We hire out fire-protection skids to refineries, tank farms and waste yards, and we need our own remote-controlled fire monitor for them. The crew aims it from a safe distance. It has to throw 2,400 L/min at 8 bar, water at least 50 m, and make foam itself from premix. They also need to change from a solid stream to a wide one from the control panel, at full flow, within 3 seconds. It should swing all the way round, from 40° below level to 80° above, at 20°/s round and 8°/s up and down. If the power fails, someone must be able to aim it by hand without tools.

It bolts to our risers: 2½ in class 150 flange, holes clocked either way. Behind the nozzle we want a 2½ in NH male outlet, so our other nozzles fit. The control cabinet exists already: 24 V DC, 180 W in all, three reversing outputs with current limits, and one lead with a 12-pin M23 plug. Electrics to IP65, waterway tested at 12 bar. With the barrel level it has to park under a 450 mm high cover, and it may not reach further than 0.8 m from the riser as it swings. Keep it under 21 kg, because our people lift it on and off all year.

Rental use is rough. Customers drive things into their end stops, crank them too far by hand and leave them out in the rain, and our depot has to be able to strip and repair them. We'll need about 300 a year. Price should sit in the middle of the market: not the cheapest, but every part has to earn its place.

**Design reasoning**

**Keeping the jet off the motors**

At 8 bar water leaves at about √(2 × 800,000 / 1,000) = 40 m/s, so 0.04 m³/s pushes back with 1,000 × 0.04 × 40 = 1,600 N. That is far more than the monitor's own weight, and where its line of action runs decides the layout.

The simple layout is a riser, a bend, a horizontal swivel and a barrel beside it. With this swivel and a 46 mm bend the barrel would stand 158 mm off the pan axis, and the jet would twist the pan drive with 1,600 × 0.158 = 253 N m. I would be buying a motor to fight water. Instead the pipe swings out to one side and returns, so the barrel's line crosses both axes. The drives then see only weight and friction. The price is an extra bend, and a barrel that stands over its own pipe: the coupling nut would meet the S-bend at about 50° down. I set the working range at -45° to +90°, with hard stops 2° beyond.

The elevation axis is 308 mm above the flange, so the riser takes 1,600 × 0.308 = 493 N m. The elevation motor hangs down behind the S-bend. Pointing up, its cover would end 482 mm above the flange, too high for the parking cover. Only the hand knob points up, and it ends at 394 mm.

The base, S-bend body and elbow are A356, sand-cast, with 5.5 mm walls round the bends. Bronze would weigh about three times as much. The curved waterway needs a core that is broken out, and 300 a year will not pay for die-casting tools. The castings get 1.2° of draft and mostly 2 to 2.5 mm of stock where they are machined.

**Two swivels that hold themselves**

Pan and elevation use the same swivel: two rows of 31 balls, 8 mm across, on an 80 mm circle. They run directly in the anodised aluminium. Steel balls would dent it, so they are PAI polymer. I estimate 460 N on the worst pan ball, still to be tested. The balls enter through plugged holes across the jet's plane, where the pan races carry least. On the elevation swivel that holds only near level; with the barrel high, its holes move into the loaded zone, and what their edges do to the balls must be worked out.

Each axis is turned by a worm with 50:1 reduction. A spur drive would be more efficient but would need a brake. This worm's lead angle is 4.2° and, with friction near 0.1, the friction angle is about 6°, so at rest it holds itself, at an efficiency near 0.41; under a shaking jet that is to be tested. Its free end carries a 62 mm knob for aiming without power.

- **Pan:** the motor gives 200 rpm and 2.3 N m, so 24°/s and 2.3 × 50 × 0.41 = 47 N m.
- **Elevation:** 83 rpm gives 10°/s, rated at 69 N m. I estimate 7 kg a third of a metre ahead of the axis (23 N m), plus 2 kg of water at the mouth, 588 mm out (12 N m). About 34 N m is left for seals and balls.

The wheel is 7075 and the worm polished 304. The wheel's rim is hollowed round the worm, so the teeth touch along lines; a plain helical wheel would touch at points. A hollowed wheel cannot slide past its worm, which fixes the order of assembly.

A fixed lug and pin cannot allow a full turn, because both have width. So the pan stop is a pin that pushes a loose bronze dog to the end of a pocket in the base. It stops the pan at ±182°, whether a motor or a customer on the knob is turning. With barely more than one turn, a looped lead will do and I need no slip ring.

**Foam, and a wide stream on demand**

The orifice is 38 mm round a 12 mm stem: 1,021 mm², which at 40 m/s passes 2,450 L/min. A cone on the stem, its sides at 20° to the axis, opens the jet to the barrel's wall, and four 50 × 24 mm slots round the tip let in air for foam. Two crossed vanes upstream take out the swirl that the bends leave. The nozzle's body, head and tip are turned 6061 with M68 × 1.5 joints, on a 2½ in NH union.

To widen the stream I considered a sliding sleeve inside the nozzle, but that puts moving seals in foam solution. Two jaws at the mouth stay outside the pressure. They are bent from 2 mm stainless sheet, which needs only a welding jig. A pin in a slot couples them, so one actuator works both.

Closed, a jaw turns 12° and its ridge adds 10°. If each jaw turned half the jet, that would be 800 × sin 22° = 300 N at about 100 mm, or 60 N m for both. With 15% friction and a lever arm of 49.4 mm the rod needs 1,400 N. The bought actuator gives 1,500 N. I expect nearer 46 N m, since some water misses the ridges. The 10 mm stroke takes 2.5 s at 4 mm/s.

**Wiring and putting it together**

The M23 connector sits on the base. Its lead loops to an arm on the turret and on to a junction box, where one board serves three motors and four limit switches. The switches answer only to iron, because the aluminium elbow passes close by. They are normally closed, so a broken wire reads as a limit.

The wheels are screwed and bonded into base and elbow, and the motor-side worm bearings go into the body. Then the swivels go together, the balls are fed in and the holes plugged. Each worm is screwed in through its wheel's teeth, followed by its second bearing, cap and motor. In the depot the nozzle, jaws and actuator come off first, together at the NH nut, once the actuator's lead is drawn out of the junction box. Only then does the worm come out, because nothing else holds the barrel up.

**Check against the brief**

- **Flow:** to be tested. 2,450 L/min needs the full 8 bar at the nozzle and a tip without loss. Water runs at 12 m/s in the 65 mm bore and 18.5 m/s through the 50 mm hexagon in the coupling tail, so 8 bar read at the flange may fall short. A gauge on the elbow's tapping will show the loss up to there. If the flow is short, the tip's orifice must be bored out by what the test shows; that restores the flow, but not the jet's speed.
- **Throw and foam:** to be tested. The cone stays in the water jet too and will cost some range; if 50 m is missed, it must come out for water, and a plain 36 mm tip go in.
- **Wide stream in 3 s:** to be tested at full flow. The stroke takes 2.5 s at rated speed, but in the worst case only 7% of force is in hand. If the jaws lag, they need a stronger actuator that still draws no more than 1.5 A.
- **Travel:** met, a full turn and -45° to +90° (asked: -40° to +80°).
- **Speed:** to be tested under the jet, whose drag I have yet to calculate. The motors' rated speeds give 24 and 10°/s for the 20 and 8 asked, except close to the pan's stops, where it only creeps, if the buyer confirms that the cabinet can do that.
- **Hand aiming:** to be tested. Raising the barrel takes about 35 / (50 × 0.41) = 1.7 N m at the knob, or 55 N at its rim, plus the drag of seals, balls and motor. Shorted motors would brake it, so I must ask whether the cabinet frees them when power fails.
- **Supply:** met at rated load, 3.2 + 2.7 + 1.5 + 0.1 = 7.5 A, or 180 W, with nothing to spare. The drives' peaks would bring it to 11.7 A, so the cabinet's limits must keep the sum to 7.5 A.
- **Flange, outlet and plug:** met. Eight 19 mm flange holes on 139.7 mm accept four bolts in either clocking; the outlet is 77.9 mm with 7.5 threads per inch, and the connector has 12 pins.
- **Height and swing:** met, 394 of 450 mm and about 0.71 of 0.8 m.
- **Mass:** I allow 18.5 of the 21 kg; to be weighed.
- **IP65 and 12 bar:** to be tested.
- **End stops and stripping:** to be tested with repeated stalls and hard cranking, after a sum of what a hand can load onto the teeth. The bonded wheels will need heat to come out.
- **Rough use:** missed, as long as the lead can rub through on the flange bolts at the pan stops.
- **Price:** not costed; it needs quotes before release.

The weak spots stay open. The worms are not hardened, and the elevation mesh will wear first if it is not greased, so its life has to be established. The pan dog meets small faces in cast aluminium, so repeated stalls will mark them; they need steel inserts. If only the upper jaw is held fast, the actuator can bring the coupling link close to its limit, so the link must be thicker. The lead's loop is unguided and nearly taut at the pan stops, where it can rub on the flange bolts. Worn through, it would end remote aiming in the middle of a fire, so before release it must get a guide that keeps it off the bolts, and more length, both still to be worked out over the whole pan travel; the model still has the short, unguided loop.

design.py (build123d, millimetres) builds the pieces and their assembly, and ends with product, the parts list, where each made piece names the folder of its shop programs. Its other words: bodies: what moves as one, the first standing still; joins: how the copies of a body hold; joints: a tree, each at 0 in the pose drawn; stops: copies that meet at the end of a range; loops: pins that close a linkage; couples: gears, screws, belts and cables; followers: pushed along until they touch; cables: drawn only; order: each copy with the way it comes from, and how far; show: about six seconds of the product at work; stands: false if it is held, hung or bolted down; mounted: what a wall, door or bench holds; along: threaded on before the wire is fixed; pushed: stays until it is moved on; yearly: how many are made in a year; spec: the ratings, loads, sizes and flows of such a product; drives: what moves each axis; tools: tool points with their payload. Part 1 of 3:

FILE: design.py
"""Remote-controlled water and foam monitor: 2,400 L/min at 8 bar, 24 V DC."""

import functools
import math
from collections import namedtuple

from build123d import *


# ---------------------------------------------------------------- Axes
PAN_Z = 110  # plane of the pan worm above the flange face
ELEVATION_Z = 308
ELEVATION_Y = 74  # plane of the elevation worm beside the barrel
WORM_OFFSET = 56  # worm to swivel axis
PAN_RANGE = (-180, 180)
ELEVATION_RANGE = (-45, 90)
OVERRUN = 2  # the hard stops stand so far beyond both ranges
PAN_STOPS, ELEVATION_STOPS = [(low - OVERRUN, high + OVERRUN) for low, high in (PAN_RANGE, ELEVATION_RANGE)]
WATERWAY, PIPE_D = 65, 76
DRAFT, STOCK = 1.2, 2.5  # of the sand castings
EDGE_BREAK = 0.4  # on cut edges that a hand meets

# ---------------------------------------------------------------- Swivel, from the worm's plane into the collar
COLLAR_D, COLLAR_MOUTH, COLLAR_TOP, MOUTH_FACE = 102, -33, 42, 128
COLLAR_STEPS = [(COLLAR_D, 19), (97, 27, 8), (96, 35), (89, 37, 3), (88, COLLAR_TOP)]
CAVITY_D, CAVITY_END = 92, 8
RACE_D, RACES, BALL_D, BALLS = 80, (16, 27), 8, 31
RACE_R, CONTACT_ANGLE, RACE_PLAY, RACE_EDGE = 4.2, 35, 0.04, 0.3  # pointed arches: each ball bears on the flanks, away from the broken edges
RACE_SHIFT = Vector(RACE_R - BALL_D / 2 - RACE_PLAY, 0).rotate(Axis.Z, CONTACT_ANGLE)  # of a flank's centre from the ball's
LAND_GAP, LAND_END = 0.5, 33  # the lands stay apart when the balls give under the jet
LAND_D, WHEEL_LAND = RACE_D + LAND_GAP, RACE_D - LAND_GAP
SEAL_BORE, SEAL_END, SEAL_LEAD_IN, SEAL_PLAY = 75, 41, 2, 0.6  # a step beyond the races, which the ring passes without touching
SEAL_GROOVE = (70, 35, 39)  # root, from, to: O-ring 70 x 3
DUST_GROOVE = (87.6, -30.4, -27)  # O-ring 87 x 2.5, lightly squeezed
PLUG_ANGLE, PLUG_SPREAD = 90, 9  # the balls go in across the jet's plane, where the races carry least
PLUG_PAD, PLUG_PAD_WIDTH, PLUG_PAD_FROM, PLUG_PAD_TO = 57, 38, (-27, 7), 36  # the pan's pad also takes the stop pin and the cable arm
PLUG_THREAD, PLUG_HEAD, PLUG_SEAT, PLUG_NOSE, PLUG_KEY, PLUG_KEY_DEPTH = 10, 13, 56.5, 8.7, 5, 4
PLUG_LENGTH = PLUG_SEAT - RACE_D / 2 - RACE_R  # seated in its countersink, the plug ends just behind the race
WEEP_D, WEEPS, SUMP_AT = 4, ((20, -24), (300, -20)), 39  # what passes a swivel seal runs out where it is seen
PILOT_GROOVE = (70, -36.3, -33.5)  # O-ring 70 x 2
SOCKET_D, SOCKET_FACE, SOCKET_FLOOR = 91.4, -12, -38.5
SOCKET_THREAD, FINE_PITCH, PILOT_D = 76, 1.5, 73
SOCKET_RELIEF = (76.6, -30.5, -27)
WHEEL_RELIEF = (73.6, -14.5, SOCKET_FACE)
WHEEL_THREAD_FROM, WHEEL_HUB_D = -29, 83
LOCK_Z, LOCK_ANGLES, LOCK_TIP, DIMPLE_D = -19, (0, 180), 36.5, 6.5  # the dimples are really spotted through the tapped holes once the wheel is screwed home

# ---------------------------------------------------------------- Pan stop: a pin in the collar pushes a dog to the end of its pocket, so that the travel can pass a full turn
STOP_GROOVE, STOP_NOSE, STOP_TIP, STOP_LENGTH = (85, -23, -15), 7, 42.9, 12
STOP_Z = sum(STOP_GROOVE[1:]) / 2
DOG_ANGLE, DOG_HALF, DOG_INNER, DOG_OUTER, DOG_CORNER, DOG_HEIGHT, DOG_PLAY = PLUG_ANGLE + 180, 12, 40.4, 45.6, 2.5, 13.2, 0.2
DOG_TRAVEL = PAN_STOPS[1] - 180 + DOG_HALF
TONGUE_HALF, TONGUE_HEIGHT, TRACK_WIDTH = 3.5, 2.5, 3  # the dog's tongue runs in a track, and the wheel's hub keeps it there
TRACK_R = DOG_INNER - DOG_PLAY + TRACK_WIDTH / 2
TRACK_HALF = TONGUE_HALF + DOG_TRAVEL - math.degrees(DOG_PLAY / TRACK_R)

# ---------------------------------------------------------------- Worm gear
MODULE, TEETH, FACE_WIDTH, PRESSURE_ANGLE, BACKLASH = 1.75, 50, 14, 20, 0.25  # the backlash leaves room for the anodising, and for the wheel to shift in its races
WORM_PITCH_D, WORM_LENGTH = 24, 30
LEAD_ANGLE = math.degrees(math.asin(MODULE / WORM_PITCH_D))
WORM_LEAD = math.pi * MODULE / math.cos(math.radians(LEAD_ANGLE))
WORM_D, WORM_ROOT = WORM_PITCH_D + 2 * MODULE, WORM_PITCH_D - 2.5 * MODULE
WHEEL_PITCH_D = MODULE * TEETH / math.cos(math.radians(LEAD_ANGLE))
PITCH_SPREAD = 2 * WORM_OFFSET - WORM_PITCH_D - WHEEL_PITCH_D  # the worm's thread is thickened to take this up
WORM_THICKER = 0.3  # and by so much more, which leaves the wheel's gaps room for a round root
WORM_GAP = WORM_LEAD / 2 + BACKLASH - WORM_THICKER - (2.5 * MODULE + PITCH_SPREAD) * math.tan(math.radians(PRESSURE_ANGLE))  # at the root
WHEEL_D = WHEEL_PITCH_D + 2 * MODULE
THROAT_R, ROOT_CLEARANCE = 11, 0.8  # the wheel's rim and gaps wrap round the worm

# ---------------------------------------------------------------- Drive, from the mesh toward the motor
CASE_D, CASE_END = 44, -44
PLATE_SIZE, PLATE_FACE, PLATE_CORNER, PLATE_INNER = 62, 45, 5, -27
PLATE_BACKS = (25, 34)  # pan, elevation; the ends of the outer screws show behind the plates
PLATE_SCREWS = [(25, 25), (25, -25), (-13, 27), (-13, -27)]  # the inner two clear the S-bend
BEARING_BORE, BEARING_D, BEARING_WIDTH, BEARING_AT = 15, 32, 9, 24  # 7002, face to face
BEARING_SEAT = BEARING_D - 0.02  # N7
END_PLAY, SPIGOT_D, SPIGOT_LENGTH = 0.1, 26, 4
CAP_D, CAP_FLANGE, CAP_SPOT = 42, 2.5, 48
CAP_THREAD, CAP_THREAD_END, CAP_TAP, CAP_DRILL = 35, 7.5, 10, 12.5
CAP_NOSE = -CASE_END - BEARING_AT - BEARING_WIDTH - END_PLAY
CAP_RELIEF = (32.8, 0, 2)
LIP_SEAL_D, LIP_SEAL_WIDTH, LIP_SEAL_AT, MOTOR_SEAL_AT = 24, 5, 3, 0.5  # in the cap and in the adapter
WORM_NECK, WORM_NOSE, WORM_TAIL, KNOB_BORE, FLAT_AT = 19.4, 61, -72, 12, 5
KNOB_AT, KNOB_D, KNOB_HUB, KNOB_HEIGHT, KNOB_RIM, KNOB_SCREW = -50, 62, 28, 36, 14, 5
SCALLOPS, SCALLOP_D, SCALLOP_DEPTH = 6, 20, 1.2
ADAPTER_FLANGE, ADAPTER_NECK, ADAPTER_COLLAR, ADAPTER_LENGTH = 4, 46, 19, 33
ADAPTER_GROOVE = (47, 20.6, 22.8)  # O-ring 47 x 1.5
FACE_GROOVE_D, FACE_GROOVE_WIDTH, FACE_GROOVE_DEPTH = 46, 2, 1.15  # O-ring 44 x 1.5
ADAPTER_RELIEF = (46.4, 24.5, 26.5)
ADAPTER_INNER = [(-18, PLATE_SIZE / 2), (-25, 12)]  # cut back to pass the S-bend
BREATHER_ANGLE, BREATHER_Z = -65, 11
MOTOR_D, MOTOR_AT, MOTOR_LENGTH, MOTOR_PILOT, MOTOR_PCD = 42, 21, 96, 25, 35
MOTOR_SCREW_ANGLES = [BREATHER_ANGLE + 45 + 90 * k for k in range(4)]
MOTOR_SCREW_SINK, MOTOR_SCREW_SEAT, MOTOR_SHAFT, MOTOR_SHAFT_END, KEY_WIDTH, KEY_TOP, KEYWAY = 4.5, 7.4, 8, 20, 3, 5.4, 12
COVER_D, COVER_LENGTH, COVER_END, COVER_LAND, COVER_THREAD, COVER_BORE = 53, 110, 5, 49.4, 48, 47
COVER_RELIEF = (48.4, 15, 18)

# ---------------------------------------------------------------- Base: ASME B16.5 flange, 2 1/2 in class 150, drilled for both clockings
FLANGE_D, FLANGE_THICK, FLANGE_PCD, FLANGE_HOLE, FLANGE_HOLES = 177.8, 20.7, 139.7, 19, 8
NECK_D, NECK_TOP, DRAIN_ANGLE, DRAIN_HEIGHTS = 85, 76, 180, (45, 58)
Flag = namedtuple("Flag", "angle width blade thick bend screws")
FLAG_REACH, FLAG_BLADE, FLAG_TOP, FLAG_EDGE = 80, 60, 74.5, 7
PAN_FLAG = Flag(288, 14, 14, 2, 2, (62,))  # the home mark: it covers one switch at a time
END_FLAG = Flag(90, 26, 40, 3, 4, (55, 43))  # it covers both switches wholly from before the ends of the travel to the stops
INLET_ANGLE, INLET_SCREWS, INLET_AT, INLET_THREAD, INLET_PLATE = 67.5, (56, 76), (102, -32), 20, 6  # lead connector
ARM_Z, ARM_THICK, ARM_FOOT, ARM_SCREWS, ARM_EYE, ARM_EYE_R, ARM_GLAND = 97, 3, 21, [(-12, 14), (12, 14)], (85, 71), 14, 16  # the turret's end of the lead's loop

# ---------------------------------------------------------------- S-bend
RISE_R, RISE_Z, RETURN_R, RETURN_Y = 40, 148, 46, 112
RISE_CENTRE, RETURN_CENTRE = Vector(RISE_R, RISE_Z), Vector(RETURN_Y, ELEVATION_Z - RETURN_R)
SPAN = RETURN_CENTRE - RISE_CENTRE
SLOPE = math.atan2(SPAN.Y, SPAN.X) - math.asin((RISE_R + RETURN_R) / SPAN.length)
DENT_X, DENT_R = 26, 45  # room for the elevation motor
RIB_D, RIB_HEIGHT, WEB_THICK, WEB_FROM, WEB_HOLE, WEB_HOLE_AT = 12, 2.5, 8, 45, 8, (62, 247)
PAD_X, PAD_Y, PAD_Z = (-16, 35), (2, 26), (206, 231)  # the elbow clears it by 3 at the lower stop
SENSOR_PAD, SENSOR_PAD_WIDTH, SENSOR_PAD_Z = 54, 44, (-13, 14)
BOSS_D, BOSS_X, BOSS_ANGLE = 17, 51, 35  # seats of the junction box

# ---------------------------------------------------------------- Limit switches and elevation stops
SHEET, LINK_PLATE, BEND_R = 2, 3, 2
SENSOR_OUT, SENSOR_SIDE, SENSOR_FACE, SENSOR_LENGTH = 69, 12, -34, 50
SHELF_Z, SHELF_OUT, BRACKET_SCREWS = -15, 82, [(-13, 5), (13, 5)]
SENSOR_ANGLE = math.degrees(math.atan2(SENSOR_SIDE, SENSOR_OUT))
LIMIT_ANGLES = (-SENSOR_ANGLE - ELEVATION_STOPS[1], SENSOR_ANGLE - ELEVATION_STOPS[0])  # at a stop, a bolt's head stands square before its switch
LIMIT_Z, LIMIT_SEAT, LIMIT_HEAD = -41.5, 53, 66
LUG_R, LUG_X, LUG_Z = 56, ((0, 36), (-39, -3)), (-50.5, -31)  # two lugs on the elbow take the limit bolts and meet the stop screw
STOP_R, STOP_HEAD, STOP_BOSS, STOP_RECESS = 55, 13, 20, 16  # the stop screw stands at the rear of the collar's mouth

# ---------------------------------------------------------------- Elbow, with a 2 1/2 in NH male outlet
ELBOW_R, ELBOW_COLLAR_D, ELBOW_COLLAR_FROM = 40, 91, 25
NH_D, NH_PITCH, OUTLET = 77.9, 25.4 / 7.5, 121
NH_RELIEF = (73, 92, 98)
PORT_D, PORT_FACE, PORT_BORE, PORT_PCD, PORT_COVER, PORT_SPIGOT = 44, 47, 25, 34, 5, 8
PORT_GROOVE = (22, -5.9, -3.1)  # O-ring 22 x 2
GAUGE_AT, GAUGE_BOSS = (-57, -15, 40), 16

# ---------------------------------------------------------------- Nozzle and barrel; stations count from the elevation axis
NUT_AT, NUT_LENGTH, NUT_D, NUT_FLATS, NUT_LIP = 93, 42, 94, 88, 5
GASKET_BORE, GASKET_D, GASKET_THICK, GASKET_SQUEEZE = 65.1, 81, 4.8, 0.6  # NFPA 1963, 2 1/2 in
NUT_RELIEF = (GASKET_D + 0.5, 27, 32.5)  # it keeps the gasket
TAIL_AT, TAIL_COLLAR = OUTLET + GASKET_THICK - GASKET_SQUEEZE, 73
SPANNER = 50  # the hexagons in the tail and on the tip
NOZZLE_BORE, JOINT_THREAD, JOINT_DEPTH, JOINT_NOSE, JOINT_GAP = 58, 68, 18, 62.5, 1.5  # the three M68 x 1.5 joints
JOINT_RELIEF_D, JOINT_RELIEF, JOINT_UNDERCUT = 68.6, 3.5, 65.6
NOZZLE_AT, NOZZLE_SLEEVE, NOZZLE_D, NOZZLE_TAPER = 136, 77, 69, (38, 56)
VANE_WIDTH, VANE_LENGTH = 60, 80
HEAD_AT, HEAD_REAR, HEAD_D, HEAD_CONE, HEAD_LENGTH = 260, 86, 108, 32, 67
HEAD_SCREW_Z, HEAD_SCREW_ANGLES, HEAD_SCREW_LENGTH = 9, (0, -90), 12
HEAD_SPOT, HEAD_SPOT_HEIGHT = 8, 4  # spot faces in the cone, level with the rear rim, give the drill a square start
TIP_D, TIP_END, TIP_LENGTH, TIP_HEX_D, TIP_HEX_Z = 74, 46, 80, 57, (47, 63)  # the hexagon stands beyond the head's rim
ORIFICE, STEM_D, JET_D = 38, 12, 36  # the ring round the spreader's stem passes as much as a plain jet
SPREADER_D, SPREADER_ANGLE, SPREADER_GAP = 26, 20, 4  # it opens the jet to the barrel's wall, so that air is drawn in at the slots and beaten into foam
SPIDER_D, SPIDER_THICK, SPIDER_HUB, SPIDER_ARM, SPIDER_ARMS = 60, 4, 15, 5, 3
BARREL_AT, BARREL_LENGTH, BARREL_D, BARREL_MOUTH, BARREL_WALL = 303, 282, 99, 81, 5
BARREL_TAPER, BARREL_BLEND, BARREL_SCREWS = (120, 230), 500, 10
SLOTS, SLOT_AT, SLOT_LENGTH, SLOT_WIDTH, SLOT_CORNER, BARREL_CLOCK = 4, 57, 50, 24, 9, 45
TAIL_LENGTH = NOZZLE_AT + JOINT_DEPTH - TAIL_AT
NOZZLE_LENGTH = HEAD_AT + JOINT_DEPTH - NOZZLE_AT
HEAD_FLOOR = BARREL_AT - HEAD_AT
TIP_AT = BARREL_AT - JOINT_DEPTH
MOUTH_AT, MOUTH_LENGTH, MOUTH_WIDTH, MOUTH_HEIGHT, MOUTH_CORNER, MOUTH_BORE = 562, 26, 87, 91, 4, 74

# ---------------------------------------------------------------- Jaws, from their pivots; x points to the rear
PIVOT_AT, PIVOT_Z, BUSH_D, BUSH_FLANGE = 575, 34, 12, (21, 2)
JAW_WIDTH, JAW_TOP, JAW_FRONT, JAW_REAR = 92, 21, -131, 10
JAW_NOTCH = [(JAW_FRONT, 37), (JAW_FRONT + 13, 26, 6)]
JAW_EDGE = [(JAW_FRONT, 9, 3), (-42, 6, 6), (-14, -9, 6), (-11, -13, 3), (JAW_REAR, -13, 4)]
LINER_WIDTH, LINER_WALLS, LINER_EDGE, LINER_NOSE = 80, (-100, -35), -2, (-116, 70)
WEDGE_FRONT, WEDGE_LENGTH, WEDGE_WINGS, WEDGE_BEND = -125, 86, (42, 9), 54
LINK_R, PIN_D, SPACER, SLOT_TRAVEL = 11, 6, 4, 4
LEVER_PIN, LEVER_R, LEVER_PLATE = (-22, 46), 8, 6
JAW_SIDE = JAW_WIDTH / 2
BUSH_LENGTHS = [JAW_SIDE - MOUTH_WIDTH / 2 + plates + 0.5 for plates in (LINK_PLATE, SPACER + LINK_PLATE, SPACER + LEVER_PLATE)]
ROD_Y, ROD_WIDTH, ROD_PLATE, ROD_PIN, CLEVIS_AT, CLEVIS_D, STROKE = 63.5, 16, 4, 10, 348, 16, 10
ROD_Z = LEVER_PIN[1] - PIVOT_Z
ROD_LENGTH = PIVOT_AT - LEVER_PIN[0] - CLEVIS_AT
LEVER_FACE = JAW_SIDE + SPACER + LEVER_PLATE
SLEEVE_D, SLEEVE_BORE, SLEEVE_FOOT = 13, 6.5, ROD_Y - ROD_PLATE / 2 - 0.3 - LEVER_FACE
SLEEVE_LENGTH = SLEEVE_FOOT + ROD_PLATE + 0.6
SADDLE_THICK, ACTUATOR_AT, ACTUATOR_SIZE, ACTUATOR_TUBE = 12, (28, 68), 64, 22
ACTUATOR_SCREWS = [(50, 46), (50, 90), (6, 90)]
SADDLE_AT, SADDLE_SCREWS = HEAD_AT - SADDLE_THICK, (0, -90)
ACTUATOR_CASE, ACTUATOR_LENGTH, ACTUATOR_MOTOR = 22, 96, 49

# ---------------------------------------------------------------- Junction box
BOX_AT, BOX_SIZE, BOX_HEIGHT, BOX_WALL, BOX_FLOOR, BOX_CORNER = (184, 262), (120, 80), 42, 5, 4, 6
LID_SCREWS = [(x * 54, y * 34) for x in (-1, 1) for y in (-1, 1)]
LEDGE_Z, WELL_LENGTH, WELL_WIDTH, LID, GASKET_SHEET, LID_GASKET = 12, 82, 28, 6, 1.5, 1.2
BOARD_SIZE, BOARD_THICK = (102, 52), 1.6
BOARD_SCREWS = [(x * 46, y * 20) for x in (-1, 1) for y in (-1, 1)]
GLAND_Z, GLAND_PITCH = 28, 20
TERMINALS = {"supply": (-6, 1), "pan switch 1": (-33, -17), "pan switch 2": (-17, -17), "elevation motor": (20, -17), "pan motor": (33, -17), "actuator": (44, -8), "elevation switch 1": (44, 6), "elevation switch 2": (31, 18)}
BOSSES = [(RETURN_CENTRE.X + RETURN_R * math.cos(math.radians(a)), RETURN_CENTRE.Y + RETURN_R * math.sin(math.radians(a))) for a in (-BOSS_ANGLE, BOSS_ANGLE)]
BOX_SCREWS = [(y - BOX_AT[0], z - BOX_AT[1]) for y, z in BOSSES]

# ---------------------------------------------------------------- Frames
PAN = Location(Plane((0, 0, PAN_Z)))
ELEVATION = Location(Plane((0, ELEVATION_Y, ELEVATION_Z), (-1, 0, 0), (0, 1, 0)))
SWIVELS = (PAN, ELEVATION)
DRIVES = (Location(Plane((-WORM_OFFSET, 0, PAN_Z), (-1, 0, 0), (0, 1, 0))), Location(Plane((WORM_OFFSET, ELEVATION_Y, ELEVATION_Z), (1, 0, 0), (0, 0, -1))))
SENSORS = (PAN * Rot(0, 0, -90), ELEVATION)
ARM = Pos(0, PLUG_PAD, ARM_Z)
STOP_SCREW = ELEVATION * Pos(-STOP_R, 0, COLLAR_MOUTH) * Rot(180, 0, 0)
ELBOW = Pos(0, 0, ELEVATION_Z)
ELBOW_SWIVEL = ELBOW.inverse() * ELEVATION
ELBOW_OUTLET = Location(Plane((0, 0, 0), (0, 0, 1), (-1, 0, 0)))
ELBOW_PORT = Location(Plane((0, -PORT_FACE, 0), (1, 0, 0), (0, -1, 0)))
BOX = Location(Plane((BOSS_X, *BOX_AT), (0, 1, 0), (1, 0, 0)))
UPPER_JAW = Pos(-PIVOT_AT, 0, ELEVATION_Z + PIVOT_Z)
LOWER_JAW = Pos(-PIVOT_AT, 0, ELEVATION_Z - PIVOT_Z) * Rot(180, 0, 0)
FLIP = Rot(180, 0, 0)


def station(distance):
    """On the barrel's axis: z forward, x up."""
    return ELBOW * ELBOW_OUTLET * Pos(0, 0, distance)


def radial(angle, radius, z=0):
    """On a round piece, with z pointing outward."""
    return Rot(0, 0, angle) * Pos(radius, 0, z) * Rot(0, 90, 0)


def ring_of(pcd, angles, z=0):
    return [Rot(0, 0, a) * Pos(pcd / 2, 0, z) for a in angles]


def sideways(x, y, z, way):
    """With z along +y or -y of the product and y up."""
    return Location(Plane((x, y, z), (-way, 0, 0), (0, way, 0)))


# ---------------------------------------------------------------- Holes: z of the place points out of the metal
COARSE = {3: 0.5, 4: 0.7, 5: 0.8, 6: 1, 8: 1.25, 10: 1, 12: 1.5, 16: 1.5}  # M10 is a plug's thread, M12 and M16 are gland threads
CLEARANCE = {3: 3.4, 4: 4.5, 5: 5.5, 6: 6.6, 8: 8.4}
TAP_DRILL = {3: 2.5, 4: 3.3, 5: 4.2, 6: 5, 8: 6.8, 10: 9, 12: 10.5, 16: 14.5}
DRILL_POINT = 0.3  # of the diameter
DIMPLE_RISE = DRILL_POINT * (DIMPLE_D - 5)  # an M6 set screw's tip seats in the dimple's cone
Tapped = namedtuple("Tapped", "place size thread depth countersink", defaults=[0])
Drilled = namedtuple("Drilled", "place d depth")

NIPPLE = radial(0, CASE_D / 2, -7) * Rot(0, 0, 45)
LOCK_HOLES = [radial(a, SOCKET_D / 2, LOCK_Z) for a in LOCK_ANGLES]
BASE_HOLES = [
    *[Tapped(PAN * p, 6, 11, 13) for p in LOCK_HOLES],
    *[Tapped(radial(DRAIN_ANGLE, NECK_D / 2, z), 6, 13, 15) for z in DRAIN_HEIGHTS],
    *[Tapped(radial(f.angle, NECK_D / 2, z), 4, 6.1, 7.3) for f in (PAN_FLAG, END_FLAG) for z in f.screws],
]
BASE_INLET_HOLES = [Tapped(Rot(0, 0, INLET_ANGLE) * Pos(r, 0, FLANGE_THICK), 5, 11.5, 14) for r in INLET_SCREWS]
BALL_HOLES = [(z, PLUG_ANGLE + side * PLUG_SPREAD) for z, side in zip(RACES, (-1, 1))]
PLUGS = [s * radial(a, PLUG_SEAT, z) for s in SWIVELS for z, a in BALL_HOLES]
PLUG_HOLES = [Tapped(p * Pos(0, 0, 3), PLUG_THREAD, 12.6, 21, PLUG_HEAD + 6) for p in PLUGS]  # the thread stops short of the race
STOP_HOLE = Tapped(STOP_SCREW, 8, 12, 14)
BODY_HOLES = [
    *PLUG_HOLES,
    Tapped(PAN * radial(PLUG_ANGLE, PLUG_PAD, STOP_Z), 10, 13.5, 15.5),
    STOP_HOLE,
    *[Tapped(ARM * sideways(x, 0, z, 1), 5, 8.4, 9.8) for x, z in ARM_SCREWS],
    *[Drilled(s * radial(a, COLLAR_D / 2, z), WEEP_D, 7) for s, (a, z) in zip(SWIVELS, WEEPS)],
    Drilled(DRIVES[1] * radial(0, PLATE_SIZE / 2, SUMP_AT), WEEP_D, 20),
    *[Tapped(d * Pos(x, y, PLATE_FACE), 4, *((PLATE_FACE - back + 2.5, PLATE_FACE - back + 4) if x > 0 else (9.5, 11))) for d, back in zip(DRIVES, PLATE_BACKS) for x, y in PLATE_SCREWS],
    *[Tapped(d * NIPPLE, 6, 8.5, 10) for d in DRIVES],
    *[Tapped(s * Pos(SENSOR_PAD, y, z) * Rot(0, 90, 0), 5, 12, 14) for s in SENSORS for y, z in BRACKET_SCREWS],
    *[Tapped(BOX * Pos(x, y), 5, 9.4, 10.8) for x, y in BOX_SCREWS],
    Drilled(Pos(-WEB_THICK / 2, *WEB_HOLE_AT) * Rot(0, -90, 0), WEB_HOLE, WEB_THICK + 2),
]
LIMIT_SEATS = [ELBOW_SWIVEL * radial(a, LIMIT_SEAT, LIMIT_Z) for a in LIMIT_ANGLES]
ELBOW_HOLES = [*[Tapped(ELBOW_SWIVEL * p, 6, 11, 13) for p in LOCK_HOLES], Tapped(Pos(GAUGE_AT), 10, 17, 19)]
LIMIT_HOLES = [Tapped(p, 8, 9, 11) for p in LIMIT_SEATS]
PORT_SCREWS = ring_of(PORT_PCD, range(0, 360, 90))
PORT_HOLES = [Tapped(ELBOW_PORT * p, 4, 9, 11.5) for p in PORT_SCREWS]
DIMPLES = [Drilled(radial(a, SOCKET_THREAD / 2, LOCK_Z), DIMPLE_D, SOCKET_THREAD / 2 - LOCK_TIP - DIMPLE_RISE) for a in LOCK_ANGLES]
CAP_HOLES = [Drilled(FLIP * p, 4, 3) for p in ring_of(24, (0, 180), CAP_FLANGE)]  # for a pin spanner
KNOB_HOLES = [Tapped(radial(0, KNOB_HUB / 2, KNOB_SCREW), 5, 10, 11.5)]
BREATHER_HOLES = [Tapped(radial(BREATHER_ANGLE, ADAPTER_NECK / 2, BREATHER_Z), 8, 9, 17)]
BARREL_SCREW_ANGLES = range(0, 360, 90)
BARREL_HOLES = [Tapped(radial(a - BARREL_CLOCK, BARREL_D / 2, BARREL_SCREWS), 5, 7, 8.5) for a in BARREL_SCREW_ANGLES]
HEAD_HOLES = [Drilled(radial(a, HEAD_D / 2, HEAD_FLOOR + BARREL_SCREWS), CLEARANCE[5], 7) for a in BARREL_SCREW_ANGLES]
HEAD_SCREWS = [radial(a, JOINT_THREAD / 2 + HEAD_SCREW_LENGTH, HEAD_SCREW_Z) for a in HEAD_SCREW_ANGLES]
HEAD_LOCK_HOLES = [Tapped(radial(a, HEAD_REAR / 2, HEAD_SCREW_Z), 6, 12, 14) for a in HEAD_SCREW_ANGLES]
SPREADER_HOLES = [Tapped(FLIP, 6, 14, 16)]
MOUTH_SCREW_Z = PIVOT_AT - MOUTH_AT
COLLAR_SCREWS = [radial(a, MOUTH_HEIGHT / 2, MOUTH_SCREW_Z) for a in (0, 180)]  # under the jaws
BARREL_MOUTH_HOLES = [Tapped(radial(a - BARREL_CLOCK, BARREL_MOUTH / 2, PIVOT_AT - BARREL_AT), 5, 7, 8.5) for a in (0, 180)]
PIVOTS = [Location(Plane((x, y * MOUTH_WIDTH / 2, MOUTH_SCREW_Z), (1, 0, 0), (0, y, 0))) for x in (PIVOT_Z, -PIVOT_Z) for y in (-1, 1)]
MOUTH_HOLES = [*[Tapped(p, 8, 12, 14) for p in PIVOTS], *[Drilled(p, CLEARANCE[5], 7) for p in COLLAR_SCREWS]]
SADDLE_HOLES = [Tapped(radial(a, HEAD_REAR / 2, SADDLE_THICK / 2), 6, 11, 13) for a in SADDLE_SCREWS]
BOTTOM_GLANDS = [Pos(k * GLAND_PITCH, -BOX_SIZE[1] / 2, GLAND_Z) * Rot(90, 0, 0) for k in (-2, -1, 1, 2)]
SIDE_GLANDS = [Pos(BOX_SIZE[0] / 2, k * GLAND_PITCH, GLAND_Z) * Rot(0, 90, 0) for k in (-1, 0, 1)]
MAIN_GLAND = Pos(0, -BOX_SIZE[1] / 2, GLAND_Z) * Rot(90, 0, 0)
GLAND_HOLES = [*[Tapped(p, 12, 8.5, 11) for p in BOTTOM_GLANDS + SIDE_GLANDS], Tapped(MAIN_GLAND, 16, 8.5, 11)]
LID_HOLES = [Tapped(Pos(x, y, BOX_HEIGHT), 4, 10, 12.5) for x, y in LID_SCREWS]
BOARD_HOLES = [Tapped(Pos(x, y, LEDGE_Z), 3, 7.2, 8.5) for x, y in BOARD_SCREWS]


# ---------------------------------------------------------------- Features
def outline(points, plane=Plane.XY):
    """A closed outline through (x, y); a third number rounds that corner."""
    with BuildSketch(plane) as sketch:
        Polygon(*[p[:2] for p in points], align=None)
        for p in points:
            if len(p) > 2:
                fillet(sketch.vertices().sort_by_distance((*p[:2], 0))[0], p[2])
    return sketch.sketch


def half_section(profile):
    """The half section of a turned piece, from (diameter, z) corners."""
    return outline([(p[0] / 2, *p[1:]) for p in profile], Plane.XZ)


def turned(profile, place=Location(), mode=Mode.ADD):
    revolve(place * half_section(profile), Axis.Z.located(place), mode=mode)


def core_of(profile):
    """The profile closed along its axis."""
    return [(0, profile[0][1]), *profile, (0, profile[-1][1])]


def groove(root, z0, z1, mouth, place=Location()):
    turned([(root, z0), (mouth, z0), (mouth, z1), (root, z1)], place, Mode.SUBTRACT)


def bore(place, d, depth, above=0):
    with Locations(place * Pos(0, 0, above)):
        Cylinder(d / 2, depth + above, align=(Align.CENTER, Align.CENTER, Align.MAX), mode=Mode.SUBTRACT)


def holes(listed):
    for hole in listed:
        if isinstance(hole, Tapped):
            bore(hole.place, hole.size, hole.thread, 1)
            bore(hole.place, TAP_DRILL[hole.size], hole.depth)
            if hole.countersink:
                turned([(0, 0), (hole.countersink, 0), (0, -hole.countersink / 2)], hole.place, Mode.SUBTRACT)
        else:
            turned([(0, 1), (hole.d, 1), (hole.d, -hole.depth), (0, -hole.depth - DRILL_POINT * hole.d)], hole.place, Mode.SUBTRACT)


def hexagon(flats, z0, z1, mode=Mode.ADD):
    with BuildSketch(Plane.XY.offset(z0)) as sketch:
        RegularPolygon(flats / 2, 6, major_radius=False)
    extrude(sketch.sketch, z1 - z0, mode=mode)


def blend(builder, radius):
    """Fillets the corner that the last feature has made."""
    fillet(builder.edges(Select.NEW), radius)


def drafted(sketch, ahead, behind=0):
    """Out from the parting, with draft."""
    for amount in (ahead, -behind):
        if amount:
            extrude(sketch, abs(amount), dir=sketch.faces()[0].normal_at() * math.copysign(1, amount), taper=DRAFT)


def rectangle(xs, ys, plane=Plane.XY, corner=0):
    return outline([(x, y, corner)[: 3 if corner else 2] for x, y in ((xs[0], ys[0]), (xs[1], ys[0]), (xs[1], ys[1]), (xs[0], ys[1]))], plane)


def link_outline(a, ra, b, rb):
    """Two eyes and their tangents."""
    a, b = Vector(*a), Vector(*b)
    lean = math.degrees(math.acos((ra - rb) / (b - a).length))
    sides = [(b - a).normalized().rotate(Axis.Z, turn) for turn in (lean, -lean)]
    with BuildSketch() as sketch:
        with BuildLine():
            Line(a + sides[0] * ra, b + sides[0] * rb)
            ThreePointArc(b + sides[0] * rb, b + (b - a).normalized() * rb, b + sides[1] * rb)
            Line(b + sides[1] * rb, a + sides[1] * ra)
            ThreePointArc(a + sides[1] * ra, a - (b - a).normalized() * ra, a + sides[0] * ra)
        make_face()
    return sketch.sketch


# ---------------------------------------------------------------- Swivel profiles
SOCKET_INSIDE = [(SOCKET_THREAD, SOCKET_FACE), (SOCKET_THREAD, SOCKET_RELIEF[1]), (PILOT_D + 1, SOCKET_RELIEF[1]), (PILOT_D, SOCKET_RELIEF[1] - 1), (PILOT_D, SOCKET_FLOOR)]
SOCKET_OUTSIDE = [(SOCKET_D - 2, SOCKET_FACE), (SOCKET_D, SOCKET_FACE - 2)]
COLLAR_INSIDE = [(CAVITY_D + 1.2, COLLAR_MOUTH), (CAVITY_D, COLLAR_MOUTH + 1.04), (CAVITY_D, CAVITY_END), (LAND_D + 1.2, CAVITY_END), (LAND_D, CAVITY_END + 1.04), (LAND_D, LAND_END),
                 (SEAL_BORE, LAND_END, SEAL_LEAD_IN), (SEAL_BORE, SEAL_END)]
CASE_INSIDE = [(CAP_THREAD, CASE_END), (CAP_THREAD, CASE_END + CAP_TAP), (CAP_THREAD - FINE_PITCH, CASE_END + CAP_TAP), (CAP_THREAD - FINE_PITCH, CASE_END + CAP_DRILL),
               (BEARING_SEAT, CASE_END + CAP_DRILL), (BEARING_SEAT, BEARING_AT + BEARING_WIDTH), (SPIGOT_D, BEARING_AT + BEARING_WIDTH), (SPIGOT_D, PLATE_FACE + 3)]


def socket_grooves(place):
    groove(*SOCKET_RELIEF, SOCKET_THREAD - 1, place)
    groove(*DUST_GROOVE, SOCKET_D + 1, place)


def race_flank(steps=2):
    """One flank as (depth, height) from a ball's centre: the broken edge, then the arc to the apex."""
    first, last = math.acos((LAND_GAP / 2 + RACE_EDGE + RACE_SHIFT.X) / RACE_R), math.asin(RACE_SHIFT.Y / RACE_R)
    arc = [Vector(RACE_R, 0).rotate(Axis.Z, math.degrees(first + (last - first) * k / steps)) - RACE_SHIFT for k in range(steps + 1)]
    return [Vector(0, arc[0].X + arc[0].Y), *arc]


def races(side, place=Location()):
    """Cuts both races outward (1) or inward (-1) from the balls' circle."""
    for z in RACES:
        upper, lower = [[(RACE_D / 2 + side * p.X, z + way * p.Y) for p in race_flank()] for way in (1, -1)]
        with BuildSketch(Plane.XZ) as section:
            with BuildLine():
                ThreePointArc(*upper[1:])
                ThreePointArc(*lower[1:])
                Polyline(upper[1], upper[0], lower[0], lower[1])
            make_face()
        revolve(place * section.sketch, Axis.Z.located(place), mode=Mode.SUBTRACT)


def dog_outline(half, inner, outer, corner):
    """Part of a ring; each end lies along the stop pin's side when the pin stands so far from the middle."""
    ends = [Vector(r, -way * STOP_NOSE / 2).rotate(Axis.Z, DOG_ANGLE + way * half) for r, way in ((inner - 8, -1), (outer + 8, -1), (outer + 8, 1), (inner - 8, 1))]
    with BuildSketch() as sketch:
        Circle(outer)
        Circle(inner, mode=Mode.SUBTRACT)
        Polygon(*[(p.X, p.Y) for p in ends], align=None, mode=Mode.INTERSECT)
        fillet(sketch.vertices().sort_by_distance((0, 0, 0))[:2], corner)
    return sketch.sketch


def dog_pocket():
    return dog_outline(DOG_HALF + DOG_TRAVEL, DOG_INNER - DOG_PLAY, DOG_OUTER + 2.4, DOG_CORNER - 0.3)


def track_outline(half, width):
    with BuildSketch() as sketch:
        with BuildLine(mode=Mode.PRIVATE):
            middle_line = CenterArc((0, 0), TRACK_R, DOG_ANGLE - half, 2 * half)
        SlotArc(middle_line, width)
    return sketch.sketch


def make_stop_dog():
    with BuildPart() as dog:
        extrude(track_outline(TONGUE_HALF, TRACK_WIDTH - 2 * DOG_PLAY), TONGUE_HEIGHT, dir=(0, 0, 1))
        extrude(Pos(0, 0, TONGUE_HEIGHT) * dog_outline(DOG_HALF, DOG_INNER, DOG_OUTER, DOG_CORNER), DOG_HEIGHT - TONGUE_HEIGHT)
    return dog.part


PLUG_THREAD_Z, PLUG_TOP = (-8, -3), 0.5
PLUG_RELIEF = (PLUG_NOSE, PLUG_THREAD_Z[1], (PLUG_THREAD - PLUG_HEAD) / 2)
PLUG_OUTSIDE = [(PLUG_NOSE - 0.6, -PLUG_LENGTH), (PLUG_NOSE, 0.3 - PLUG_LENGTH), (PLUG_NOSE, PLUG_THREAD_Z[0] - 0.65), (PLUG_THREAD, PLUG_THREAD_Z[0]), (PLUG_THREAD, PLUG_RELIEF[2]), (PLUG_HEAD, 0), (PLUG_HEAD, PLUG_TOP)]
PLUG_SOCKET = [Drilled(Pos(0, 0, PLUG_TOP), PLUG_KEY, PLUG_KEY_DEPTH + 1)]


def make_ball_plug():
    with BuildPart() as plug:
        turned(core_of(PLUG_OUTSIDE))
        groove(*PLUG_RELIEF, PLUG_THREAD + 1)
        holes(PLUG_SOCKET)
        hexagon(PLUG_KEY, PLUG_TOP - PLUG_KEY_DEPTH, PLUG_TOP, Mode.SUBTRACT)
    return plug.part


# ---------------------------------------------------------------- Base
BASE_OUTSIDE = [*[(d, z + PAN_Z) for d, z in SOCKET_OUTSIDE], (SOCKET_D, NECK_TOP + 2), (NECK_D, NECK_TOP - 1), (NECK_D, FLANGE_THICK, 4), (FLANGE_D - 2, FLANGE_THICK), (FLANGE_D, FLANGE_THICK - 1), (FLANGE_D, 0.5), (FLANGE_D - 1, 0)]
BASE_INSIDE = [*[(d, z + PAN_Z) for d, z in SOCKET_INSIDE], (WATERWAY, SOCKET_FLOOR + PAN_Z), (WATERWAY, EDGE_BREAK), (WATERWAY + 2 * EDGE_BREAK, 0)]
FLANGE_ANGLES = [360 * k / FLANGE_HOLES for k in range(FLANGE_HOLES)]


def make_base():
    with BuildPart() as base:
        turned(BASE_OUTSIDE + BASE_INSIDE[::-1])
        socket_grooves(PAN)
        groove(*STOP_GROOVE, SOCKET_D + 1, PAN)
        extrude(PAN * Pos(0, 0, STOP_GROOVE[1]) * dog_pocket(), DOG_HEIGHT, mode=Mode.SUBTRACT)
        extrude(PAN * Pos(0, 0, STOP_GROOVE[1]) * track_outline(TRACK_HALF, TRACK_WIDTH), TONGUE_HEIGHT, dir=(0, 0, -1), mode=Mode.SUBTRACT)
        with PolarLocations(FLANGE_PCD / 2, FLANGE_HOLES):
            Hole(FLANGE_HOLE / 2, FLANGE_THICK + 1)
        chamfer(base.edges(Select.NEW).filter_by(GeomType.CIRCLE), EDGE_BREAK)
        holes(BASE_HOLES + BASE_INLET_HOLES)
    return base.part


# ---------------------------------------------------------------- Body: S-bend, both collars and both worm cases in one casting, parted at x = 0
def s_bend_line(offset=0):
    """The waterway's centre line, or a line beside it on the outside of the first bend."""
    across = Vector(-math.sin(SLOPE), math.cos(SLOPE))
    with BuildLine() as line:
        Line((-offset, PAN_Z + LAND_END - 6), (-offset, RISE_Z))
        RadiusArc((-offset, RISE_Z), RISE_CENTRE + across * (RISE_R + offset), RISE_R + offset)
        if not offset:
            Line(RISE_CENTRE + across * RISE_R, RETURN_CENTRE - across * RETURN_R)
            ThreePointArc(RETURN_CENTRE - across * RETURN_R, RETURN_CENTRE + Vector(RETURN_R, 0), (RETURN_Y, ELEVATION_Z))
            Line((RETURN_Y, ELEVATION_Z), (ELEVATION_Y + LAND_END - 6, ELEVATION_Z))
    return Plane.YZ * line.wire()


def pipe(path, d):
    with BuildSketch(Plane(path @ 0, z_dir=path % 0)) as section:
        Circle(d / 2)
    sweep(section.sketch, path)


def s_bend(d):
    with BuildPart() as bend:
        pipe(s_bend_line(), d)
        bore(Pos(DENT_X + DENT_R, ELEVATION_Y, RETURN_CENTRE.Y), 2 * DENT_R + PIPE_D - d, RETURN_CENTRE.Y - RISE_Z)
    return bend.part


def worm_case(back):
    """Worm case and motor plate as cast, in the drive's frame; they run back to the parting."""
    rise, parting = math.tan(math.radians(DRAFT)), Plane.YZ.offset(-WORM_OFFSET)
    with BuildPart() as case:
        grow = (WORM_OFFSET + PLATE_SIZE / 2) * rise
        drafted(rectangle((-PLATE_SIZE / 2 - grow, PLATE_SIZE / 2 + grow), (back - grow, PLATE_FACE + 1.5 + grow), parting), WORM_OFFSET + PLATE_SIZE / 2)
        fillet(case.faces().sort_by(Axis.X)[-1].edges().filter_by(Axis.Z), PLATE_CORNER)
        with BuildSketch(Plane.XY.offset(CASE_END - 5)):
            with BuildLine():
                nose = ThreePointArc(*[Vector(CASE_D / 2, 0).rotate(Axis.Z, side * (90 - DRAFT)) for side in (-1, 0, 1)])
                root = (nose @ 1).Y + (WORM_OFFSET + (nose @ 1).X) * rise
                Polyline(nose @ 1, (-WORM_OFFSET, root), (-WORM_OFFSET, -root), nose @ 0)
            make_face()
        extrude(amount=back - CASE_END + 7)
        blend(case, 4)
        split(bisect_by=Plane((CASE_D / 2, 0, CASE_END - 1.5), z_dir=(-rise, 0, 1)))
    return case.part


@functools.cache
def body_outside():
    with BuildPart() as body:
        add(s_bend(PIPE_D))
        pipe(s_bend_line(PIPE_D / 2 + RIB_HEIGHT - RIB_D / 2), RIB_D)
        blend(body, 3)
        for swivel in SWIVELS:
            turned([(0, COLLAR_MOUTH - 4), (CAVITY_D - 8, COLLAR_MOUTH - 4), (COLLAR_D, COLLAR_MOUTH - 2), *COLLAR_STEPS, (WATERWAY + 2, COLLAR_TOP + 5), (0, COLLAR_TOP + 5)], swivel)
            blend(body, 2)
        for drive, back in zip(DRIVES, PLATE_BACKS):
            add(worm_case(back).moved(drive))
        drafted(outline([(WEB_FROM, PAD_Z[0] + 10), (RETURN_Y + 14, PAD_Z[1]), (RETURN_Y + 14, RETURN_CENTRE.Y + 20), (WEB_FROM, RETURN_CENTRE.Y + 8)], Plane.YZ), WEB_THICK / 2, WEB_THICK / 2)
        drafted(rectangle(PAD_Y, PAD_Z, Plane.YZ, 2), PAD_X[1], -PAD_X[0])
        drafted(rectangle((-SENSOR_PAD - 2, -CAVITY_D / 2 + 6), [PAN_Z + z for z in SENSOR_PAD_Z], Plane.YZ), SENSOR_PAD_WIDTH / 2, SENSOR_PAD_WIDTH / 2)
        drafted(rectangle([ELEVATION_Y + z + side for z, side in zip(SENSOR_PAD_Z, (-1, 1))], [ELEVATION_Z + side * (SENSOR_PAD_WIDTH / 2 + 1) for side in (-1, 1)], Plane.YZ, 3), 0, SENSOR_PAD + 2)
        pad_root, half = SEAL_BORE / 2 - 2, PLUG_PAD_WIDTH / 2
        drafted(rectangle((pad_root, PLUG_PAD + 2), (PAN_Z + PLUG_PAD_FROM[0], PAN_Z + PLUG_PAD_TO), Plane.YZ, 2), half, half)
        drafted(rectangle((ELEVATION_Y + PLUG_PAD_FROM[1], ELEVATION_Y + PLUG_PAD_TO), (ELEVATION_Z + pad_root, ELEVATION_Z + PLUG_PAD + 2), Plane.YZ, 2), half, half)
        drafted(rectangle((ELEVATION_Y + COLLAR_MOUTH - 4.5, ELEVATION_Y - 12), (ELEVATION_Z - STOP_BOSS / 2, ELEVATION_Z + STOP_BOSS / 2), Plane.YZ, 4), STOP_R + 8)
        with Locations(*[Pos(PIPE_D / 4, y, z) * Rot(0, 90, 0) for y, z in BOSSES]):
            Cone(BOSS_D / 2 + 3, BOSS_D / 2, BOSS_X + 2 - PIPE_D / 4, align=(Align.CENTER, Align.CENTER, Align.MIN))
        blend(body, 3)
    return body.part


@functools.cache
def body_core(print_length=0):
    with BuildPart() as core:
        add(s_bend(WATERWAY))
        for swivel in SWIVELS:
            start = COLLAR_MOUTH - STOCK - 2 - print_length
            turned([(0, start - 10), (CAVITY_D - 2 * STOCK, start), (CAVITY_D - 2 * STOCK, CAVITY_END - 4), (LAND_D - 2 * STOCK, CAVITY_END - 2), (LAND_D - 2 * STOCK, LAND_END - 4),
                    (SEAL_BORE - 2 * STOCK, LAND_END - 2), (SEAL_BORE - 2 * STOCK, SEAL_END - 4), (0, SEAL_END + 3)], swivel)
    return core.part


def make_body():
    # The mill also breaks the rims of the mouths, pads, cap faces and motor faces; they are drawn square
    with BuildPart() as body:
        add(body_outside())
        add(body_core(), mode=Mode.SUBTRACT)
        for swivel, drive, sensors in zip(SWIVELS, DRIVES, SENSORS):
            bore(swivel * Pos(0, 0, COLLAR_MOUTH), MOUTH_FACE, 6)
            turned(core_of(COLLAR_INSIDE), swivel, Mode.SUBTRACT)
            races(1, swivel)
            extrude(swivel * Rot(0, 0, PLUG_ANGLE) * rectangle((-PLUG_PAD_WIDTH / 2 - 1, PLUG_PAD_WIDTH / 2 + 1), (COLLAR_MOUTH, PLUG_PAD_TO + 1), Plane.YZ.offset(PLUG_PAD)), 3, mode=Mode.SUBTRACT)
            bore(drive * Pos(0, 0, CASE_END), CAP_SPOT, 6)
            turned(core_of(CASE_INSIDE), drive * Rot(0, 0, 90), Mode.SUBTRACT)
            extrude(drive * rectangle((PLATE_INNER, PLATE_SIZE), (-PLATE_SIZE / 2 - 2, PLATE_SIZE / 2 + 2), Plane.XY.offset(PLATE_FACE)), 5, mode=Mode.SUBTRACT)
            extrude(sensors * rectangle((-30, 30), (-20, 20), Plane.YZ.offset(SENSOR_PAD)), 5, mode=Mode.SUBTRACT)
        for x, y in BOX_SCREWS:
            bore(BOX * Pos(x, y) * FLIP, BOSS_D + 6, 4)
        holes(BODY_HOLES)
    return body.part

# ---------------------------------------------------------------- Elbow, parted at z = 0
ELBOW_SOCKET_OUTSIDE = [*SOCKET_OUTSIDE, (SOCKET_D, COLLAR_MOUTH - 1)]
OUTLET_OUTSIDE = [(NH_D - 5, OUTLET), (NH_D, OUTLET - 2.5), (NH_D, NH_RELIEF[2]), (NH_RELIEF[0], NH_RELIEF[2]), (NH_RELIEF[0], NH_RELIEF[1])]


def elbow_line(reach, offset=0):
    with BuildLine() as line:
        Line((offset, ELBOW_R + 4), (offset, ELBOW_R))
        RadiusArc((offset, ELBOW_R), (-ELBOW_R, -offset), ELBOW_R + offset)
        Line((-ELBOW_R, -offset), (-reach, -offset))
    return line.wire()


def lug(xs, angle):
    """As cast: a block out from the parting, rounded off about the swivel."""
    with BuildPart() as block:
        drafted(rectangle(xs, [ELEVATION_Y + z for z in LUG_Z], corner=2), math.copysign(LUG_R + 1, math.sin(math.radians(angle))))
        turned(core_of([(2 * LUG_R, LUG_Z[0] - 1), (2 * LUG_R, LUG_Z[1] + 1)]), ELBOW_SWIVEL, Mode.INTERSECT)
    return block.part


def stop_recess(angle, stop):
    """The middle line of the cut that gives a lug its stop face: along the limit bolt, beside the stop screw's head at that stop."""
    head = Vector(-STOP_R, 0).rotate(Axis.Z, -stop - angle)
    beside = head.Y + math.copysign((STOP_RECESS - STOP_HEAD) / 2, head.Y)
    return [Vector(x, beside).rotate(Axis.Z, angle) for x in (head.X - 1.5, LUG_R + 4)]


STOP_RECESSES = [stop_recess(angle, stop) for angle, stop in zip(LIMIT_ANGLES, ELEVATION_STOPS)]


@functools.cache
def elbow_outside():
    with BuildPart() as elbow:
        pipe(elbow_line(NH_RELIEF[2]), PIPE_D)
        turned([(0, -PORT_FACE), (PORT_D, -PORT_FACE), (PORT_D, 2), (PORT_BORE - 6, 4), (0, 4)], ELBOW_PORT)
        blend(elbow, 4)
        collar = ELBOW_COLLAR_FROM - ELEVATION_Y
        turned([(0, collar - 6), (PIPE_D - 6, collar - 4), (ELBOW_COLLAR_D, collar), (ELBOW_COLLAR_D, COLLAR_MOUTH - 1.5), (SOCKET_D + 4, COLLAR_MOUTH + 0.5), (SOCKET_D + 4, SOCKET_FACE + 2), (WATERWAY - 2, SOCKET_FACE + 5), (0, SOCKET_FACE + 5)], ELBOW_SWIVEL)
        turned([(0, NH_RELIEF[1] + 1), (PIPE_D - 2, NH_RELIEF[1] + 1), (NH_D + 4, NH_RELIEF[2]), (NH_D + 4, OUTLET + 2), (WATERWAY - 2, OUTLET + 4), (0, OUTLET + 4)], ELBOW_OUTLET)
        pipe(elbow_line(NH_RELIEF[1] - 4, PIPE_D / 2 - 1), RIB_D / 2 - 1)
        with Locations((*GAUGE_AT[:2], PIPE_D / 4)):
            Cone(GAUGE_BOSS / 2 + 3, GAUGE_BOSS / 2, GAUGE_AT[2] - PIPE_D / 4, align=(Align.CENTER, Align.CENTER, Align.MIN))
        blend(elbow, 3)
        for xs, angle in zip(LUG_X, LIMIT_ANGLES):
            add(lug(xs, angle))
    return elbow.part


@functools.cache
def elbow_core(print_length=0):
    with BuildPart() as core:
        pipe(elbow_line(OUTLET), WATERWAY)
        for place, d, start, end in ((ELBOW_OUTLET, WATERWAY, OUTLET, OUTLET + 6), (ELBOW_SWIVEL, WATERWAY, ELBOW_R + 4 - ELEVATION_Y, SOCKET_FACE + 6), (ELBOW_PORT, PORT_BORE - 4, -PORT_FACE, 6)):
            turned([(0, start), (d, start), (d, end + print_length), (0, end + print_length + d / 8)], place)
    return core.part


def make_elbow():
    with BuildPart() as elbow:
        add(elbow_outside())
        add(elbow_core(), mode=Mode.SUBTRACT)
        turned([(0, SOCKET_FACE + 6), (0, SOCKET_FACE), *ELBOW_SOCKET_OUTSIDE, (2 * LUG_R + 4, COLLAR_MOUTH - 1), (2 * LUG_R + 4, SOCKET_FACE + 6)], ELBOW_SWIVEL, Mode.SUBTRACT)
        turned(core_of(SOCKET_INSIDE), ELBOW_SWIVEL, Mode.SUBTRACT)
        socket_grooves(ELBOW_SWIVEL)
        turned([(0, OUTLET + 5), (0, OUTLET), *OUTLET_OUTSIDE, (90, NH_RELIEF[1]), (90, OUTLET + 5)], ELBOW_OUTLET, Mode.SUBTRACT)
        bore(ELBOW_PORT * FLIP, PORT_D + 6, 5)
        turned(core_of([(PORT_BORE + 1.2, 0), (PORT_BORE, -1.04), (PORT_BORE, -PORT_SPIGOT - 2)]), ELBOW_PORT, Mode.SUBTRACT)
        for angle, (inner, outer) in zip(LIMIT_ANGLES, STOP_RECESSES):
            extrude(ELBOW_SWIVEL * Rot(0, 0, angle) * rectangle((-20, 20), LUG_Z, Plane.YZ.offset(LIMIT_SEAT)), LUG_R - LIMIT_SEAT + 1, mode=Mode.SUBTRACT)
            extrude(ELBOW_SWIVEL * Pos(0, 0, COLLAR_MOUTH) * link_outline(inner, STOP_RECESS / 2, outer, STOP_RECESS / 2), LUG_Z[0] - COLLAR_MOUTH, mode=Mode.SUBTRACT)
        holes(ELBOW_HOLES + LIMIT_HOLES + PORT_HOLES)
    return elbow.part


PORT_COVER_OUTSIDE = [(PORT_BORE - 1.1, -PORT_SPIGOT), (PORT_BORE - 0.1, -PORT_SPIGOT + 0.8), (PORT_BORE - 0.1, 0), (PORT_D, 0), (PORT_D, PORT_COVER - 0.6), (PORT_D - 1.2, PORT_COVER)]


def make_elbow_cover():
    with BuildPart() as cover:
        turned(core_of(PORT_COVER_OUTSIDE))
        groove(*PORT_GROOVE, PORT_BORE)
        with Locations(*PORT_SCREWS):
            Hole(CLEARANCE[4] / 2)
    return cover.part


# ---------------------------------------------------------------- Worm wheel: teeth, inner races and seal groove on one short pipe
WHEEL_END, WHEEL_START, WHEEL_STEP, WHEEL_NOSE = SEAL_END - 0.5, SOCKET_FLOOR + 0.5, LAND_END - 0.5, SEAL_BORE - SEAL_PLAY
WHEEL_FRONT = [(WHEEL_NOSE - 0.8, WHEEL_END), (WHEEL_NOSE, WHEEL_END - 0.6), (WHEEL_NOSE, WHEEL_STEP), (WHEEL_LAND - 0.6, WHEEL_STEP), (WHEEL_LAND, WHEEL_STEP - 0.3),
               (WHEEL_LAND, FACE_WIDTH / 2), (WHEEL_D - 2, FACE_WIDTH / 2), (WHEEL_D, FACE_WIDTH / 2 - 1)]
WHEEL_BACK = [(PILOT_D - 1.1, WHEEL_START), (PILOT_D - 0.06, WHEEL_START + 0.8), (PILOT_D - 0.06, WHEEL_THREAD_FROM), (SOCKET_THREAD - 2, WHEEL_THREAD_FROM), (SOCKET_THREAD, WHEEL_THREAD_FROM + 1),
              (SOCKET_THREAD, SOCKET_FACE), (WHEEL_HUB_D, SOCKET_FACE), (WHEEL_HUB_D, -FACE_WIDTH / 2), (WHEEL_D - 2, -FACE_WIDTH / 2), (WHEEL_D, 1 - FACE_WIDTH / 2)]


def worm_reach(r, z):
    """How near the wheel's axis the worm's radius r comes in the plane z."""
    return WORM_OFFSET - math.sqrt(r**2 - z**2)


def worm_flank(x, z, side):
    """Where the worm's flank, backlash included, lies along its axis, at x from the wheel's axis in the plane z."""
    r = math.hypot(WORM_OFFSET - x, z)
    thick = WORM_LEAD - WORM_GAP + BACKLASH - (2 * r - WORM_ROOT) * math.tan(math.radians(PRESSURE_ANGLE))
    return side * thick / 2 + WORM_LEAD * math.asin(z / r) / math.tau


def wheel_flank(r, z, side):
    """A point of the gap on the x axis. In each plane z the worm is a rack with a pressure angle of its own, and the flank is that rack's involute."""
    pitch, inner, outer = WHEEL_PITCH_D / 2, worm_reach(WORM_D / 2, z), WHEEL_D / 2
    slope = (worm_flank(outer, z, side) - worm_flank(inner, z, side)) / (outer - inner)
    angle, involute = math.atan(side * slope), lambda a: math.tan(a) - a
    turn = (worm_flank(inner, z, side) + slope * (pitch - inner)) / pitch + side * (involute(math.acos(pitch * math.cos(angle) / r)) - involute(angle))
    return Vector(r * math.cos(turn), r * math.sin(turn), z)


def gap_section(z):
    low, high = worm_reach(WORM_D / 2, z), CAVITY_D / 2
    left, right = [[wheel_flank(r, z, side) - Vector(0, 0, z) for r in (low, (low + high) / 2, high)] for side in (-1, 1)]
    with BuildSketch(Plane.XY.offset(z)) as section:
        with BuildLine():
            ThreePointArc(*left)
            ThreePointArc(left[0], (left[0] + right[0]).normalized() * (low - ROOT_CLEARANCE), right[0])
            ThreePointArc(*right)
            Line(right[2], left[2])
        make_face()
    return section.sketch


def tooth_gap():
    """It envelops the worm, so that the flanks touch along lines across the face."""
    with BuildPart() as gap:
        loft([gap_section(k * (FACE_WIDTH + 1) / 6) for k in range(-3, 4)])
    return gap.part


def make_worm_wheel():
    gap = tooth_gap()
    with BuildPart() as wheel:
        turned([*WHEEL_FRONT, *WHEEL_BACK[::-1], (WATERWAY, WHEEL_START), (WATERWAY, WHEEL_END)])
        Torus(WORM_OFFSET, THROAT_R, mode=Mode.SUBTRACT)
        for root, z0, z1 in (SEAL_GROOVE, PILOT_GROOVE, WHEEL_RELIEF):
            groove(root, z0, z1, LAND_D + 1)
        races(-1)
        with PolarLocations(0, TEETH):
            add(gap, mode=Mode.SUBTRACT)
        holes(DIMPLES)
    return wheel.part


# ---------------------------------------------------------------- Worm, cap and knob
JOURNAL, SHAFT = BEARING_BORE + 0.01, BEARING_BORE - 0.06
SEAT_END, THREAD_END = BEARING_AT + BEARING_WIDTH, WORM_LENGTH / 2
WORM_HALF = [(SHAFT, SEAT_END + 1), (JOURNAL, SEAT_END), (JOURNAL, BEARING_AT), (WORM_NECK, BEARING_AT), (WORM_NECK, THREAD_END + 2), (WORM_D, THREAD_END - 2)]
WORM_KNOB_SIDE = [(KNOB_BORE - 1.04, WORM_TAIL), (KNOB_BORE - 0.04, WORM_TAIL + 0.5), (KNOB_BORE - 0.04, KNOB_AT), (SHAFT - 1.4, KNOB_AT), (SHAFT, KNOB_AT + 1.5), *[(d, -z) for d, z in WORM_HALF]]
WORM_MOTOR_SIDE = [(SHAFT - 1.4, WORM_NOSE), (SHAFT, WORM_NOSE - 1.5), *WORM_HALF]
WORM_BORE_DEPTH = 18


def make_worm():
    rise = (WORM_D / 2 + 0.5 - WORM_ROOT / 2) * math.tan(math.radians(PRESSURE_ANGLE))
    section = outline([(WORM_ROOT / 2, -WORM_GAP / 2), (WORM_D / 2 + 0.5, -WORM_GAP / 2 - rise), (WORM_D / 2 + 0.5, WORM_GAP / 2 + rise), (WORM_ROOT / 2, WORM_GAP / 2)], Plane.XZ)
    turn = Solid.sweep(section.face(), Edge.make_helix(WORM_LEAD, WORM_LEAD, WORM_PITCH_D / 2), is_frenet=True)
    with BuildPart() as worm:
        turned(core_of(WORM_KNOB_SIDE + WORM_MOTOR_SIDE[::-1]))
        for k in range(-4, 4):
            add(turn.moved(Pos(0, 0, k * WORM_LEAD)), mode=Mode.SUBTRACT)
        bore(Pos(0, 0, WORM_NOSE), MOTOR_SHAFT, WORM_BORE_DEPTH)
        extrude(rectangle((0, KEY_TOP), (-KEY_WIDTH / 2, KEY_WIDTH / 2), Plane.XY.offset(WORM_NOSE)), -KEYWAY, mode=Mode.SUBTRACT)
        extrude(rectangle((FLAT_AT, KNOB_BORE), (-KNOB_BORE, KNOB_BORE), Plane.XY.offset(KNOB_AT - 1)), WORM_TAIL - KNOB_AT, mode=Mode.SUBTRACT)
    return worm.part
